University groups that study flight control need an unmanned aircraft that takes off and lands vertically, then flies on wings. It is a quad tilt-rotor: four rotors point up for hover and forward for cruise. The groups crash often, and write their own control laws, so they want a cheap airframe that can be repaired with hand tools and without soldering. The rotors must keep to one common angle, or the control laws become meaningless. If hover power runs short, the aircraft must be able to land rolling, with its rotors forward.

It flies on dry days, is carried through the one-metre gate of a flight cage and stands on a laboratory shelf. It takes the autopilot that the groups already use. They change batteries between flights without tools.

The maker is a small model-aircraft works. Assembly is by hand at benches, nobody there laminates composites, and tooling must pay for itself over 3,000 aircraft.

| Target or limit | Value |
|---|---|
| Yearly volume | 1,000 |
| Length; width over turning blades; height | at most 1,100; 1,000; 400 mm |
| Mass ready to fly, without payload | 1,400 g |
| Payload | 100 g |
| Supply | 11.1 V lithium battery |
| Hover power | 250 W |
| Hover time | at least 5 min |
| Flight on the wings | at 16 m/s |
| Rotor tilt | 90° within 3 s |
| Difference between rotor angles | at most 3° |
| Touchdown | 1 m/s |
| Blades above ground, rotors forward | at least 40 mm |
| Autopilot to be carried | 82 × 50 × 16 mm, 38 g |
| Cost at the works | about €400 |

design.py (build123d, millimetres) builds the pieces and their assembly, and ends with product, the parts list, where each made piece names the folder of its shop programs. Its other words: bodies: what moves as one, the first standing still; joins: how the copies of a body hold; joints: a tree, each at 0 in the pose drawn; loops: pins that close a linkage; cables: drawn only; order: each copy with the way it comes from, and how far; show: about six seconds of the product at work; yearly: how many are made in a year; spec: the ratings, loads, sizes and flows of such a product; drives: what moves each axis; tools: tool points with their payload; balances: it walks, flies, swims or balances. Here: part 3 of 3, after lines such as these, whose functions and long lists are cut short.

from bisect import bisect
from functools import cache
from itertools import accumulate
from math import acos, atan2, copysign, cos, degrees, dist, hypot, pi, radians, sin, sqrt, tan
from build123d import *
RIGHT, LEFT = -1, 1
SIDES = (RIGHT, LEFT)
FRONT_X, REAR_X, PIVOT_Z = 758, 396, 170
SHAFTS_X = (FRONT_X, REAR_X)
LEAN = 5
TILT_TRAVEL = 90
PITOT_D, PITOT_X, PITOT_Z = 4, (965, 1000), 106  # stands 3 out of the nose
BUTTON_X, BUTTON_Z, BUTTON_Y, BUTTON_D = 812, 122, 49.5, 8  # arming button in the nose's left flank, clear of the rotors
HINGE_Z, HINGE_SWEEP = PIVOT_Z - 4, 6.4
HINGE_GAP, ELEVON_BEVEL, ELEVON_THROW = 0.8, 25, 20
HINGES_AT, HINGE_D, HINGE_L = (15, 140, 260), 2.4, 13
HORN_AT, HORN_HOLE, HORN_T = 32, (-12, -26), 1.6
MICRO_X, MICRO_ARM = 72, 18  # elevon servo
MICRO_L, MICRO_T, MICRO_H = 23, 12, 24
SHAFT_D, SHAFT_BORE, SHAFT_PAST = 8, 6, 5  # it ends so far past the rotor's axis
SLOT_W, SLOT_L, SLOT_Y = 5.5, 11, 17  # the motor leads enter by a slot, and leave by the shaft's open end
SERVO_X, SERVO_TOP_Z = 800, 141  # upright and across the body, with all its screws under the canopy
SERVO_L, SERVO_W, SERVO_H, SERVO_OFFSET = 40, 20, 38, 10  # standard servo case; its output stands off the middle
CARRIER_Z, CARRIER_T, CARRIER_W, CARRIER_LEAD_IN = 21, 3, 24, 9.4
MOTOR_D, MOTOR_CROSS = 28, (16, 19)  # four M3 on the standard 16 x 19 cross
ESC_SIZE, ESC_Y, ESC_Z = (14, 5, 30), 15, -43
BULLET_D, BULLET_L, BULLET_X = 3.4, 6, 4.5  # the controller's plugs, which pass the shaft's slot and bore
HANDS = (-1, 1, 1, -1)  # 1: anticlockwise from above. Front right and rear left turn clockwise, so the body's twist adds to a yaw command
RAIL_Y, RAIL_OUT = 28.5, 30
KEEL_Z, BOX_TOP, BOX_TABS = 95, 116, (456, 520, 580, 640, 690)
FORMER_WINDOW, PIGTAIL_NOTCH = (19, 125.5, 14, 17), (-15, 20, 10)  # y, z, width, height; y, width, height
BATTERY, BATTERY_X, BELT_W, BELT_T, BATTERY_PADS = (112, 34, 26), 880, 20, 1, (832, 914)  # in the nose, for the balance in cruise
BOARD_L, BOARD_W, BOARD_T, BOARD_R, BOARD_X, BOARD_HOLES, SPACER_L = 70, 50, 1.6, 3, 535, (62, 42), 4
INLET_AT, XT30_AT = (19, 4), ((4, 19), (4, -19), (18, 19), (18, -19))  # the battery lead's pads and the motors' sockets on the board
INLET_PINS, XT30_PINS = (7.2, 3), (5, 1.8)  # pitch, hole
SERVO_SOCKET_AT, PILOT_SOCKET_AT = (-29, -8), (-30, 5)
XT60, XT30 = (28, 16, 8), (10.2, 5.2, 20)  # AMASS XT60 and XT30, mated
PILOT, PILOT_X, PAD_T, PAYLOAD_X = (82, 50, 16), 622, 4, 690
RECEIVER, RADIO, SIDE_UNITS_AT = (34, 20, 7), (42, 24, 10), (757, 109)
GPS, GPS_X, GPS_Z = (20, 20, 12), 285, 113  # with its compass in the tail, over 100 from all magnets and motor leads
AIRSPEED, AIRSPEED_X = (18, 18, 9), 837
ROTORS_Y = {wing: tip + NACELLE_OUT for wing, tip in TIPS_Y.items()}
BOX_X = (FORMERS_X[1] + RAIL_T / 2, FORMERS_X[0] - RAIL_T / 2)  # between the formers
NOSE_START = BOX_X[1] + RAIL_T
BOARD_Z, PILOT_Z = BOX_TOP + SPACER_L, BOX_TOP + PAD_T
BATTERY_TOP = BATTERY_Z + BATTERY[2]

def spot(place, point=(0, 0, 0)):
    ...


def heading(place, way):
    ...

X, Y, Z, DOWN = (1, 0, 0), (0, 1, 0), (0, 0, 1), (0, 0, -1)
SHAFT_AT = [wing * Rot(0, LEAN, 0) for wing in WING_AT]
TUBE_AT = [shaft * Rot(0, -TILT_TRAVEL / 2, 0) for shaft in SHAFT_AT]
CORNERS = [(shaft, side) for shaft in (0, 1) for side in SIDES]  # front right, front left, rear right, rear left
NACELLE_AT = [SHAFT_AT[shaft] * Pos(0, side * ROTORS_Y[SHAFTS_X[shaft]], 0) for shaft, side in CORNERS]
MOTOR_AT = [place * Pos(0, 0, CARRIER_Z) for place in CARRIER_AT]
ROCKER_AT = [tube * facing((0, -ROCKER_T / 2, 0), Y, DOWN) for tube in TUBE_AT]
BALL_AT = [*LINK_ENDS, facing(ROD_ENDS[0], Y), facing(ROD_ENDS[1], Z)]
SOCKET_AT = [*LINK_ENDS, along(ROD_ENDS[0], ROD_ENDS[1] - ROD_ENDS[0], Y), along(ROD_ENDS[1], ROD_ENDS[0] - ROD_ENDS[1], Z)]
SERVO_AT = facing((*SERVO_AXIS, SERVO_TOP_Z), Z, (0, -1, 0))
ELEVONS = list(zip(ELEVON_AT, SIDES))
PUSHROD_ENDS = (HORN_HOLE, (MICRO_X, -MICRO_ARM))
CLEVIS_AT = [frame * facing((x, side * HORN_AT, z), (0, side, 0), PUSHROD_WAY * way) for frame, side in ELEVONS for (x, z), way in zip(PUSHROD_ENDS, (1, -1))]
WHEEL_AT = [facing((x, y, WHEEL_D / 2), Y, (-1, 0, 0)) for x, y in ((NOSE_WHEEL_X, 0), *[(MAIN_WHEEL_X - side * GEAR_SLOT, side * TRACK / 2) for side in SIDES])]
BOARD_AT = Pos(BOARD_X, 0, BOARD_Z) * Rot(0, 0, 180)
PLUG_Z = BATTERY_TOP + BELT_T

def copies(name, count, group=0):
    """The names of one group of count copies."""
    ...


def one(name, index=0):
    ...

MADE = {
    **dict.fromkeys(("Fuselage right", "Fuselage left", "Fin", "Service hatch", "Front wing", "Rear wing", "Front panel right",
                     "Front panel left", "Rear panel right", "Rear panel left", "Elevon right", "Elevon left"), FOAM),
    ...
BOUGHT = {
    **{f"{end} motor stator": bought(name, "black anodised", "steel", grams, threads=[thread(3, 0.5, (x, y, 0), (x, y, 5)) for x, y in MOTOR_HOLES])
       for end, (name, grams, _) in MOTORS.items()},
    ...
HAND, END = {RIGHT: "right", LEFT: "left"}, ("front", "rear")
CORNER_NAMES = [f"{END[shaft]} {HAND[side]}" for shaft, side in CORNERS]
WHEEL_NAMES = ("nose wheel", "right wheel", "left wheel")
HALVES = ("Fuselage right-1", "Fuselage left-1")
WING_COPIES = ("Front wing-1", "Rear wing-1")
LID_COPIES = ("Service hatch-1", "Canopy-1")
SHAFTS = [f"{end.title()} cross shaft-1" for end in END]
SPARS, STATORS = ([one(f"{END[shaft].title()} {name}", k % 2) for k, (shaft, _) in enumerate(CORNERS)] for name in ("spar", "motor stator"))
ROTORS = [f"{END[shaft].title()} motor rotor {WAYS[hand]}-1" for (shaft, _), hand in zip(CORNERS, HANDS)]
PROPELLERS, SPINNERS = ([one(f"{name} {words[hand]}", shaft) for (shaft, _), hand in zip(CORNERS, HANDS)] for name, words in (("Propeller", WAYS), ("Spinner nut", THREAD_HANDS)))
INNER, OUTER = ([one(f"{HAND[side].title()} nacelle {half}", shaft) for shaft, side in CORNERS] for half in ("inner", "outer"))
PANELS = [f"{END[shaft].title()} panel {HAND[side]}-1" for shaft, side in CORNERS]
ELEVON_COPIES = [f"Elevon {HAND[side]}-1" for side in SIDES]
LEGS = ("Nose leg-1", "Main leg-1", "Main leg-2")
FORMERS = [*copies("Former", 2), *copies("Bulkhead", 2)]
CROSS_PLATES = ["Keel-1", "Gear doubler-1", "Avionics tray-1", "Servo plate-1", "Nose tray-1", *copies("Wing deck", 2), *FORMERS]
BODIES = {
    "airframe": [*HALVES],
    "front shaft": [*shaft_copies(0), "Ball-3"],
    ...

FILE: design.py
# Foam-safe glue and epoxy. The controllers, pads and avionics go on by double-sided tape, which peels off;
# machine screws without a lock nut go in with thread-locking compound, which no join names
GLUED = [
    HALVES, ("Fin-1", "Fin rod-1"), ("Arming button-1", HALVES[1]),
    *[(half, other) for half in HALVES for other in ("Fin-1", "Pitot tube-1", "Satellite receiver-1")], ("Rear wing-1", "Magnet-1"), ("Front wing-1", "Magnet-2"),
    *[(half, other) for k, half in enumerate(HALVES) for other in (one("Rail", k), one("Glazing", k), one("Magnet", 2 + k), *FORMERS)],
    *[(lid, magnet) for k, lid in enumerate(LID_COPIES) for magnet in copies("Magnet", 2, 2 + k)],
    *[(rail, plate) for rail in copies("Rail", 2) for plate in CROSS_PLATES], *[(skin, former) for skin in ("Keel-1", "Avionics tray-1") for former in FORMERS],
    *zip(copies("Wing deck", 2), FORMERS), ("Servo plate-1", "Former-1"), ("Gear doubler-1", "Keel-1"),
    *[(wing, one("Centre support", k)) for k, wing in enumerate(WING_COPIES)],
    *[pair for k, (shaft, _) in enumerate(CORNERS) for pair in (
        (WING_COPIES[shaft], PANELS[k]), (WING_COPIES[shaft], SPARS[k]), (one("Centre support", shaft), SPARS[k]),
        (one("Speed controller", k), INNER[k]))],
    *[("Rear wing-1", other) for other in copies("Hinge fork", 6) + copies("Elevon servo", 2)],
    *[(elevon, other) for k, elevon in enumerate(ELEVON_COPIES) for other in (one("Horn", k), *copies("Hinge tongue", 3, k))],
    *[("Link tube-1", stud) for stud in copies("Link stud", 2)],
    *[(one("Wing deck", k), nut) for k in (0, 1) for nut in copies("Blind nut", 4, k)], *[("Avionics tray-1", nut) for nut in copies("Board nut", 4)],
    *[(pad, other) for pad in copies("Damping pad", 4) for other in ("Autopilot-1", "Avionics tray-1")], *[(pad, "Nose tray-1") for pad in copies("Damping pad", 4, 1)],
    ("Receiver-1", "Rail-2"), ("Telemetry radio-1", "Rail-1"), ("Airspeed sensor-1", "Rail-2"),
]
PRESSED = [
    *[(SPARS[k], bush) for k in range(4) for bush in copies("Tilt bush", 2, k)],  # the support's lip or a nacelle shuts each in
    *[(one("Rocker pin", k), other) for k in (0, 1) for other in (one("Rocker", k), SHAFTS[k])],
    *[(SHAFTS[k], grommet) for k in (0, 1) for grommet in copies("End grommet", 2, k)],
]
JOINS = [
    *[[*pair, "glue"] for pair in GLUED], *[[*pair, "press"] for pair in PRESSED],
    *[[SHAFTS[k], grommet, "snap"] for k in (0, 1) for grommet in copies("Slot grommet", 2, k)],
    *[[*pair, "magnet"] for pair in zip(copies("Magnet", 4), copies("Magnet", 4, 1))],
    *[["Power board-1", plug, "solder"] for plug in copies("Motor connector", 4)],
    *[["Battery strap-1", other, "tie"] for other in ("Battery-1", "Nose tray-1")],  # closed by hook and loop
    ["Battery connector-1", "Battery strap-1", "rests"],  # it hangs in its leads, and lies on the battery
]


def hinge(name, on, moves, at, axis, span=None):
    return {"name": name, "type": "hinge", "on": on, "moves": moves, "at": list(at), "axis": list(axis), **({"range": [round(v, 2) for v in span]} if span else {})}


TILT_RANGE = (-LEAN, TILT_TRAVEL - LEAN)  # from hover to cruise
JOINTS = [
    hinge("tilt", "airframe", "front shaft", spot(SHAFT_AT[0]), Y, TILT_RANGE),
    hinge("rear tilt", "airframe", "rear shaft", spot(SHAFT_AT[1]), Y),
    hinge("link pin", "front shaft", "link", spot(BALL_AT[0]), Y),
    hinge("tilt servo", "airframe", "servo arm", spot(SERVO_AT), Z),
    {"name": "rod ball", "type": "ball", "on": "servo arm", "moves": "drive rod", "at": spot(BALL_AT[3]), "axis": list(Z)},
    *[hinge(f"{name} rotor", f"{END[k // 2]} shaft", f"{name} rotor", spot(MOTOR_AT[k]), heading(MOTOR_AT[k], Z)) for k, name in enumerate(CORNER_NAMES)],
    *[hinge(name, "airframe", name, spot(place), Y) for name, place in zip(WHEEL_NAMES, WHEEL_AT)],
]
LOOPS = [
    {"between": ["link", "rear shaft"], "at": spot(BALL_AT[1]), "axis": list(Y)},
    {"between": ["drive rod", "front shaft"], "type": "ball", "at": spot(BALL_AT[2]), "axis": list(Y)},
]
for frame, side in ELEVONS:
    hand, axis = HAND[side], heading(frame, Y)
    horn_pin, arm_pin = (spot(frame, (x, side * HORN_AT, z)) for x, z in PUSHROD_ENDS)
    JOINTS += [
        hinge(f"{hand} elevon", "airframe", f"{hand} elevon", spot(frame, (0, side * HINGES_AT[1], 0)), axis, (-ELEVON_THROW, ELEVON_THROW)),
        hinge(f"{hand} servo", "airframe", f"{hand} servo arm", spot(frame, (MICRO_X, side * HORN_AT, 0)), axis),
        hinge(f"{hand} pushrod pin", f"{hand} servo arm", f"{hand} pushrod", arm_pin, axis),
    ]
    LOOPS.append({"between": [f"{hand} pushrod", f"{hand} elevon"], "at": horn_pin, "axis": axis})

ROTOR_RATINGS = ({"rated": 0.09, "peak": 0.12, "speed": 71000}, {"rated": 0.05, "peak": 0.07, "speed": 54000})  # front, rear
DRIVES = [  # servos bear their rated torque for seconds; the thrust passes through the tilt axes, so holding takes about 0.1 N m
    {"joint": "tilt", "by": ["Tilt servo-1", "Tilt servo output-1"], "rated": 2.2, "peak": 3, "speed": 45},
    *[{"joint": f"{name} rotor", "by": [STATORS[k], ROTORS[k]], **ROTOR_RATINGS[k // 2]} for k, name in enumerate(CORNER_NAMES)],
    *[{"joint": f"{HAND[side]} elevon", "by": [one("Elevon servo", k), one("Elevon servo output", k)], "rated": 0.15, "peak": 0.25, "speed": 340} for k, side in enumerate(SIDES)],
]


def lead(diameter, finish, *corners):
    """A cable through corners (body, point), each rounded to a little over three diameters."""
    points = [Vector(*point) for _, point in corners]
    ways = [(b - a).normalized() for a, b in zip(points, points[1:])]
    through = [(corners[0][0], points[0], ways[0])]
    for (on, _), point, before, after in zip(corners[1:], points[1:], ways, ways[1:]):
        back = max(3.2 * diameter * tan(radians(before.get_angle(after)) / 2), 1.5)
        through += [(on, point - before * back, before), (on, point + after * back, after)]
    through.append((corners[-1][0], points[-1], ways[-1]))
    return {"d": diameter, "finish": finish, "through": [[on, [round(v, 2) for v in point], [round(v, 3) for v in way]] for on, point, way in through]}


def fixed(*points):
    return [("airframe", point) for point in points]


def ribbon(colours, diameter, step, *points):
    """Cores side by side in the airframe, a step apart; all of them end on the same two faces."""
    points, cores = [Vector(*point) for point in points], []
    for k, colour in enumerate(colours):
        shift = Vector(*step) * (k - (len(colours) - 1) / 2)
        way = [point + shift for point in points]
        for end, before in ((0, 1), (-1, -2)):
            along = (points[end] - points[before]).normalized()
            way[end] -= along * shift.dot(along)
        cores.append(lead(diameter, f"{colour} rubber", *fixed(*way)))
    return cores


def shaft_way(k, core, level):
    """A core of a motor's loom (-1, 1, or 0 for the signal): in over the low rail, under the deck and up through its window,
    in at the shaft's slot, along the bore, out of its end and round to the speed controller."""
    shaft, side = CORNERS[k]
    on, tube, nacelle, x, way = f"{END[shaft]} shaft", TUBE_AT[shaft], NACELLE_AT[k], SHAFTS_X[shaft], (1, -1)[shaft]
    ahead, above, out = (-0.3, 1.2 * core, 0) if core else (1.2, 0, 1.6)
    y, plug = side * (SLOT_Y - 1.4 - above), -core * BULLET_X
    bends = [(-1.2 * core, side * (13.5 + out), out), (plug, side * (13.5 + out), -14.5 - out), (plug, -side * ESC_MIDDLE, -14.5 - out), (plug, -side * ESC_MIDDLE, ESC_TOP)]
    return [*fixed((x - way * 88, side * (LOOM_Y + 1.5 * out), level), (x - way * 58, y, level), (x + ahead, y, LOOM_Z - way * ahead)),
            (on, spot(tube, (ahead, y, -13))), (on, spot(tube, (ahead, y, above))), *[(on, spot(nacelle, point)) for point in bends]]


def to_pilot(x, y, z, top_y):
    """Up beside the autopilot, and over to a socket on its top."""
    return (x, y, z), (x, y, OVER_Z), (x, top_y, OVER_Z), (x, top_y, PILOT_TOP)


ESC_MIDDLE, ESC_TOP, ESC_LOW = ESC_Y - ESC_SIZE[1] / 2, ESC_Z + ESC_SIZE[2] / 2 + BULLET_L, ESC_Z - ESC_SIZE[2] / 2 - BULLET_L
BOARD_TOP, PILOT_TOP = BOARD_Z + BOARD_T, PILOT_Z + PILOT[2]
LOOM_Y, LOOM_Z, LOW_Z, OVER_Z, SOCKETS_Y = 34, 127, BOX_TOP + 3.5, PILOT_TOP + 5, 21  # all leads stay below the link or 8 from it
PILOT_BACK, PILOT_FRONT = PILOT_X - PILOT[0] / 2, PILOT_X + PILOT[0] / 2
POWER, SIGNAL, ASKEW = {-1: "black rubber", 1: "red rubber"}, "white rubber", (0.8, 0.8, 0.8)
SERVO_LEAD, DATA_LEAD, PAIR = ("brown", "red", "orange"), ("black", "red", "white"), ("black", "red")

# Supply rails
#   11.1 V, 22 A in hover, 54 A at full thrust, 68 A for a moment: battery with its own fuse and protection, 12 AWG leads,
#   XT60 (the hard disconnect, in the open under the canopy, 190 from the nearest blade), a lead through the torsion box,
#   shunt on the power board, four XT30. The battery is charged outside.
#   6 V, 5 A: converter on the power board, to the autopilot's servo rail.
#   5 V, 3 A: second converter, with the current and voltage signals, to the autopilot, which feeds its sensors and radios.
# Loads
#   Front motors, 18 A for 9 N at 11,900 rpm, and rear motors, 9 A for 5.2 N at 9,000 rpm, sensorless, without brakes: three phase
#   leads plug into a 25 A controller in each nacelle. Its loom has two 18 AWG leads from an XT30 and a two-core signal lead from the
#   autopilot. The loom's small plugs are fed through the shaft's grommets before the wing goes on, and come apart in the nacelle.
#   Tilt servo, 2.5 A, and two elevon servos, 0.7 A, each with its own potentiometer: three-core leads from the servo rail.
#   Receiver, telemetry radio, satellite receiver with compass, airspeed sensor: a lead with supply and data each to the autopilot.
#   Stop: the arming button and the radio's motor cut take the signal from all four controllers.
# The autopilot's small plugs and the battery's balance lead are not drawn
CABLES = []
for pole, colour in POWER.items():
    pad_x, pad_y, _ = spot(BOARD_AT, (INLET_AT[0], INLET_AT[1] - pole * INLET_PINS[0] / 2, 0))
    lane, beside, floor = PIGTAIL_NOTCH[0] + pole * 2.4, -(BATTERY[1] / 2 + RAIL_Y) / 2 + pole * 2.4, KEEL_Z + 4.5
    y, z, rise, (back, front) = pole * INLET_PINS[0] / 2, PLUG_Z + XT60[2] / 2, BATTERY_X - 52, (BATTERY_X + way * XT60[0] / 2 for way in (-1, 1))
    CABLES.append(lead(4.4, colour, *fixed((front + 28, y, BATTERY_TOP), (front + 12, y, z), (front, y, z))))
    CABLES.append(lead(4.4, colour, *fixed((back, y, z), (back - 10, y, z), (rise, beside, z + 13), (rise, beside, floor), (rise - 19, beside, floor), (NOSE_START, lane, floor),
                                           (pad_x + 64, lane, floor), (pad_x + 30, pad_y, floor), (pad_x, pad_y, floor), (pad_x, pad_y, BOARD_Z))))
for k, ((shaft, side), socket, nacelle) in enumerate(zip(CORNERS, XT30_AT, NACELLE_AT)):
    way = (1, -1)[shaft]
    for pole, colour in POWER.items():
        x, y, z = spot(BOARD_AT, (socket[0] + pole * XT30_PINS[0] / 2, socket[1], BOARD_T + XT30[2]))
        level = LOOM_Z - way * pole * 1.25
        slack = fixed((x, y, z), (x, y, z + 8), (x, side * LOOM_Y, z + 8), (x, side * LOOM_Y, level))
        CABLES.append(lead(2.2, colour, *slack, *shaft_way(k, pole, level)))
    level = LOOM_Z - way * 3.1
    CABLES.append(lead(1.2, SIGNAL, *fixed(*to_pilot(PILOT_BACK + 10.5 + way * 5.5, side * (LOOM_Y + 2.4), level, side * 14)[::-1]), *shaft_way(k, 0, level)))
    for phase in (-1, 0, 1):
        x, y, z, out = phase * BULLET_X, -side * ESC_MIDDLE, ESC_LOW - 8, side * 3 * phase
        way = ((x, y, ESC_LOW), (x, y, z), (x, side * 4, z), (21.5, out, 0), (21.5, out, CARRIER_Z + 2.5), (MOTOR_D / 2 - 0.1, out, CARRIER_Z + 2.5))
        CABLES.append(lead(2.2, "blue rubber", *[(f"{END[shaft]} shaft", spot(nacelle, point)) for point in way]))
for frame, side in ELEVONS:
    start, x = spot(frame, (MICRO_X + MICRO_T / 2, side * (HORN_AT + 20), 0)), REAR_X - 47.5
    CABLES += ribbon(SERVO_LEAD, 1, ASKEW, start, (x, start[1] - side * 1.4, HINGE_Z), (x, side * 23, HINGE_Z), (x, side * 23, LOW_Z), (BOX_X[0] + 22, side * 23, LOW_Z),
                     (BOX_X[0] + 50, side * 42.5, LOW_Z), *to_pilot(PILOT_BACK + 10.5, side * 42.5, LOW_Z, side * SOCKETS_Y))
CABLES += ribbon(DATA_LEAD, 1, ASKEW, (GPS_X + GPS[0] / 2, 0, LOW_Z), (GPS_X + 20, 0, LOW_Z), (GPS_X + 50, 19.5, LOW_Z), (BOX_X[0] + 24, 19.5, LOW_Z),
                 (BOX_X[0] + 52, 39, LOW_Z), *to_pilot(PILOT_BACK + 22, 39, LOW_Z, SOCKETS_Y))
lead_z, sensor_y = SERVO_TOP_Z - SERVO_H + 4, RAIL_Y - AIRSPEED[2] / 2
for colours, side, start in ((SERVO_LEAD, RIGHT, [(SERVO_X, -SERVO_L / 2, lead_z), (SERVO_X, -24.5, lead_z), (SERVO_X, -24.5, LOW_Z)]),
                             (DATA_LEAD, LEFT, [(AIRSPEED_X - AIRSPEED[0] / 2, sensor_y, PITOT_Z), (AIRSPEED_X - 19, sensor_y, PITOT_Z), (AIRSPEED_X - 19, sensor_y, LOW_Z)])):
    y = side * SOCKETS_Y
    CABLES += ribbon(colours, 1, ASKEW, *start, (FRONT_X, y, LOW_Z), (PILOT_FRONT + 5, y, LOW_Z), (PILOT_FRONT + 5, y, OVER_Z), (PILOT_FRONT - 8, y, OVER_Z), (PILOT_FRONT - 8, y, PILOT_TOP))
for socket, colours, diameter, step in ((SERVO_SOCKET_AT, PAIR, 1.8, 3.9), (PILOT_SOCKET_AT, PAIR, 1.2, -3.9), (PILOT_SOCKET_AT, ("white", "yellow"), 1, -1.25)):
    x, y, _ = spot(BOARD_AT, (*socket, 0))
    CABLES += ribbon(colours, diameter, (0, step, 0), (x, y, BOARD_TOP), (x, y, OVER_Z + 1), (PILOT_BACK + 6, y, OVER_Z + 1), (PILOT_BACK + 6, y, PILOT_TOP))
for side, unit in ((LEFT, RECEIVER), (RIGHT, RADIO)):
    x, y = SIDE_UNITS_AT[0] - 12, side * (RAIL_OUT + unit[2] / 2)
    CABLES += ribbon(DATA_LEAD, 1, ASKEW, (x, y, SIDE_UNITS_AT[1] + unit[1] / 2), (x, y, OVER_Z), *to_pilot(PILOT_FRONT - 18, y, OVER_Z, side * SOCKETS_Y)[1:])
CABLES += ribbon(PAIR, 1, ASKEW, (BUTTON_X, BUTTON_Y - 9, BUTTON_Z), (BUTTON_X, BUTTON_Y - 13.5, BUTTON_Z), (NOSE_START, 39, BUTTON_Z), *to_pilot(PILOT_FRONT - 28, 39, BUTTON_Z, SOCKETS_Y))
CABLES.append(lead(3, "clear silicone", *fixed((PITOT_X[0], 0, PITOT_Z), (PITOT_X[0] - 7, 0, PITOT_Z), (PITOT_X[0] - 19, 18.7, PITOT_Z), (AIRSPEED_X + AIRSPEED[0] / 2, 22, PITOT_Z))))


def put(names, way=None, travel=30, **more):
    names = [names] if isinstance(names, str) else list(names)
    return {"put": names, **({"from": list(way), "travel": travel} if way else {}), **more}


def group(name, *steps):
    return {"group": name, "steps": list(steps)}


def toward(side):
    return (0, side, 0)


def shaft_steps(k):
    steps = [put(one("Centre support", k))]
    for n, side in enumerate(SIDES):
        corner = 2 * k + n
        root, tip = copies("Tilt bush", 2, corner)
        steps += [group(f"spar {corner}", put(SPARS[corner]), put(root, toward(-side), 15), put(tip, toward(side), 15)), put(f"@spar {corner}", toward(side), 40)]
    return [*steps, put(one("Rocker", k), DOWN, 50), put(SHAFTS[k], Y, 2 * (ROTORS_Y[SHAFTS_X[k]] + SHAFT_PAST)), put(one("Rocker pin", k), heading(ROCKER_AT[k], Y), 40),
            put(copies("Slot grommet", 2, k), path=[heading(TUBE_AT[k], (0, 0, -8)), [0, 0, -40]]),
            *[put(grommet, toward(side), 10) for grommet, side in zip(copies("End grommet", 2, k), SIDES)]]

def nacelle_steps(k):
    side, up, down = CORNERS[k][1], heading(NACELLE_AT[k], Z), heading(NACELLE_AT[k], DOWN)
    return [
        group(f"nacelle {k}", put(one("Motor carrier", k)), put([STATORS[k], ROTORS[k]], up), put(copies("Motor screw", 4, k), down, 35),
              put(INNER[k], toward(-side), 40), put(copies("Cheek screw", 2, k), toward(-side), 15), put(one("Speed controller", k), toward(side), 40)),
        put(f"@nacelle {k}", toward(side), 50), put(one("Cross screw", k), down, 130), put(OUTER[k], toward(side), 30),
        put(copies("Shell screw", 3, k), toward(-side), 35), put(one("Scoop", k), heading(NACELLE_AT[k], X), 30), put(one("Scoop screw", k), heading(NACELLE_AT[k], X), 25),
    ]


def elevon_steps(k):
    frame, side = ELEVONS[k]
    ends = zip(copies("Pushrod nut", 2, k), copies("Clevis", 2, k), CLEVIS_AT[2 * k:])
    return [
        group(f"elevon {k}", put(ELEVON_COPIES[k]), put(one("Horn", k), DOWN), *[put(pair, DOWN) for pair in zip(copies("Hinge fork", 3, k), copies("Hinge tongue", 3, k))]),
        put(f"@elevon {k}", DOWN, 200),
        group(f"pushrod {k}", put(one("Pushrod", k)), *[put(name, heading(place, (-1, 0, 0)), 12) for *names, place in ends for name in names]),
        put(f"@pushrod {k}", DOWN, 150), put(copies("Clevis screw", 2, k), heading(frame, toward(side)), 10), put(copies("Clevis nut", 2, k), heading(frame, toward(-side)), 6),
    ]


def wheel_steps(k, side):
    (inner, outer), screws = copies("Axle collar", 2, k), copies("Axle screw", 2, k)
    return [put(inner, toward(side)), put([one("Wheel hub", k), one("Tyre", k)], toward(side)), put(outer, toward(side)), put(screws, (-1, 0, 0), 30)]


def link_end(k):
    way = heading(SOCKET_AT[k], (-1, 0, 0))
    return [put(one("Jam nut", k), way, 15), put([one("Ball", k), one("Ball socket", k)], way, 15)]


BATTERY_SWING = 27  # it slides in under the nose at this slope, and is then laid down
SLOPE = Rot(0, BATTERY_SWING, 0)
ORDER = [
    put("Rail-1"), put(FORMERS, Y, 80),
    *[step for k in (0, 1) for step in (group(f"deck {k}", put(one("Wing deck", k)), put(copies("Blind nut", 4, k), DOWN, 10)), put(f"@deck {k}", Y, 80))],
    group("avionics", put("Avionics tray-1"), put(copies("Board nut", 4), DOWN), put(copies("Damping pad", 4), Z), put("Autopilot-1", Z),
          put(copies("Board spacer", 4), Z), group("board", put("Power board-1"), put(copies("Motor connector", 4), Z)), put("@board", Z), put(copies("Board screw", 4), Z)),
    put("@avionics", Y, 80),
    group("nose", put("Nose tray-1"), put("Gear block-1", DOWN), put(copies("Block screw", 2), Z), put(copies("Damping pad", 4, 1), Z)), put("@nose", Y, 80),
    put("Servo plate-1", Y, 80), put("Rail-2", Y),
    group("keel", put("Keel-1"), put("Gear doubler-1", Z), put("Gear block-2", DOWN), put(copies("Block screw", 2, 1), Z)), put("@keel", DOWN, 40),
    put("Receiver-1", Y), put("Telemetry radio-1", toward(-1)), put("Airspeed sensor-1", path=[[0, -5, 0], [0, 0, 60]]),
    group("right half", put(HALVES[0]), put("Glazing-1", Y, 60), put("Pitot tube-1", Y, 20), put("Magnet-3", Y, 60),
          group("fin", put("Fin-1"), put("Fin rod-1", Y, 15)), put("@fin", Y, 20)),
    put("@right half", toward(-1), 100),
    group("left half", put(HALVES[1]), put(["Glazing-2", "Magnet-4"], toward(-1), 60), put("Arming button-1", Y, 15)), put("@left half", Y, 100),
    put("Satellite receiver-1", Z, 90), put(["Tilt servo-1", "Tilt servo output-1"], Z, 90), put(copies("Servo screw", 4), Z, 60), put("Servo arm-1", Z, 50), put("Arm screw-1", Z, 50),
    group("wings",  # they go on, and come off, as one with their link
          put("Link tube-1"), put("Link stud-1", X), put("Link stud-2", (-1, 0, 0)), *link_end(0), *link_end(1),
          *[step for k in (0, 1) for step in (group(f"shaft {k}", *shaft_steps(k)), put(f"@shaft {k}", Z, 60))],
          group("rod", put("Drive rod-1"), *link_end(2), *link_end(3)), put("@rod", DOWN, 50),
          put(["Front ball screw-1", "Rear ball screw-1"], toward(-1), 40), put(copies("Ball nut", 2), Y, 40),
          put(WING_COPIES, Z, 70), put(copies("Magnet", 2), Z, 10), put(PANELS, DOWN, 40), *[put([one("Elevon servo", k), one("Elevon servo output", k)], DOWN, 50) for k in (0, 1)]),
    put("@wings", Z, 60), put(copies("Wing screw", 8), Z, 60), put("Arm ball screw-1", Z, 60),
    *[step for k in range(4) for step in nacelle_steps(k)],
    *elevon_steps(0), *elevon_steps(1),
    put(LEGS, DOWN, 40), put(copies("Gear strap", 2), DOWN, 80), put(copies("Strap screw", 4), DOWN, 80),
    *wheel_steps(0, RIGHT), *wheel_steps(1, RIGHT), *wheel_steps(2, LEFT),
    put("Battery-1", turn={"at": [BATTERY_X + BATTERY[0] / 2, 0, BATTERY_TOP], "axis": list(Y), "angle": BATTERY_SWING}, path=[heading(SLOPE, (-30, 0, 0)), heading(SLOPE, (0, 0, 90))]),
    put("Battery strap-1", in_place="threaded"), put("Battery connector-1", Z, 60),
    *[step for k, lid in enumerate(LID_COPIES) for step in (group(f"lid {k}", put(lid), put(copies("Magnet", 2, 2 + k), DOWN, 10)), put(f"@lid {k}", Z, 80))],
    put(PROPELLERS, heading(SHAFT_AT[0], Z)), put(SPINNERS, heading(SHAFT_AT[0], Z)),
]


def flight(turns, tilt, right, left, seconds):
    rotors = {f"{name} rotor": hand * 360 * turns for name, hand in zip(CORNER_NAMES, HANDS)}
    return {"move": {**rotors, "tilt": tilt, "right elevon": right, "left elevon": left}, "seconds": seconds, "steady": True}


product = {
    "name": "Quad tilt-rotor VTOL aircraft",
    "yearly": 1000,
    "pieces": {**{name: {"folder": name.lower().replace(" ", "_").replace("-", "_"), **piece} for name, piece in MADE.items()}, **BOUGHT},
    "bodies": BODIES,
    "joins": JOINS,
    "joints": JOINTS,
    "loops": LOOPS,
    "drives": DRIVES,
    "balances": True,  # it flies; the weight lies at x = 610, ahead of the wings' neutral point at 590 and near the centre of full thrust at 625
    "tools": [{"on": "Avionics tray-1", "at": [PAYLOAD_X, 0, BOX_TOP], "payload_kg": 0.1}],
    "cables": CABLES,
    "order": ORDER,
    "show": [
        flight(3, TILT_RANGE[0], 0, 0, 1), flight(8, TILT_RANGE[1], 0, 0, 2), flight(10, TILT_RANGE[1], ELEVON_THROW, -ELEVON_THROW, 0.6),
        flight(12, TILT_RANGE[1], -ELEVON_THROW, ELEVON_THROW, 0.6), flight(17, 0, 0, 0, 2),
    ],
    "spec": {"size": [1000, None, 353], "grams": 1400, "volts": 11.1, "watts": 250},
}
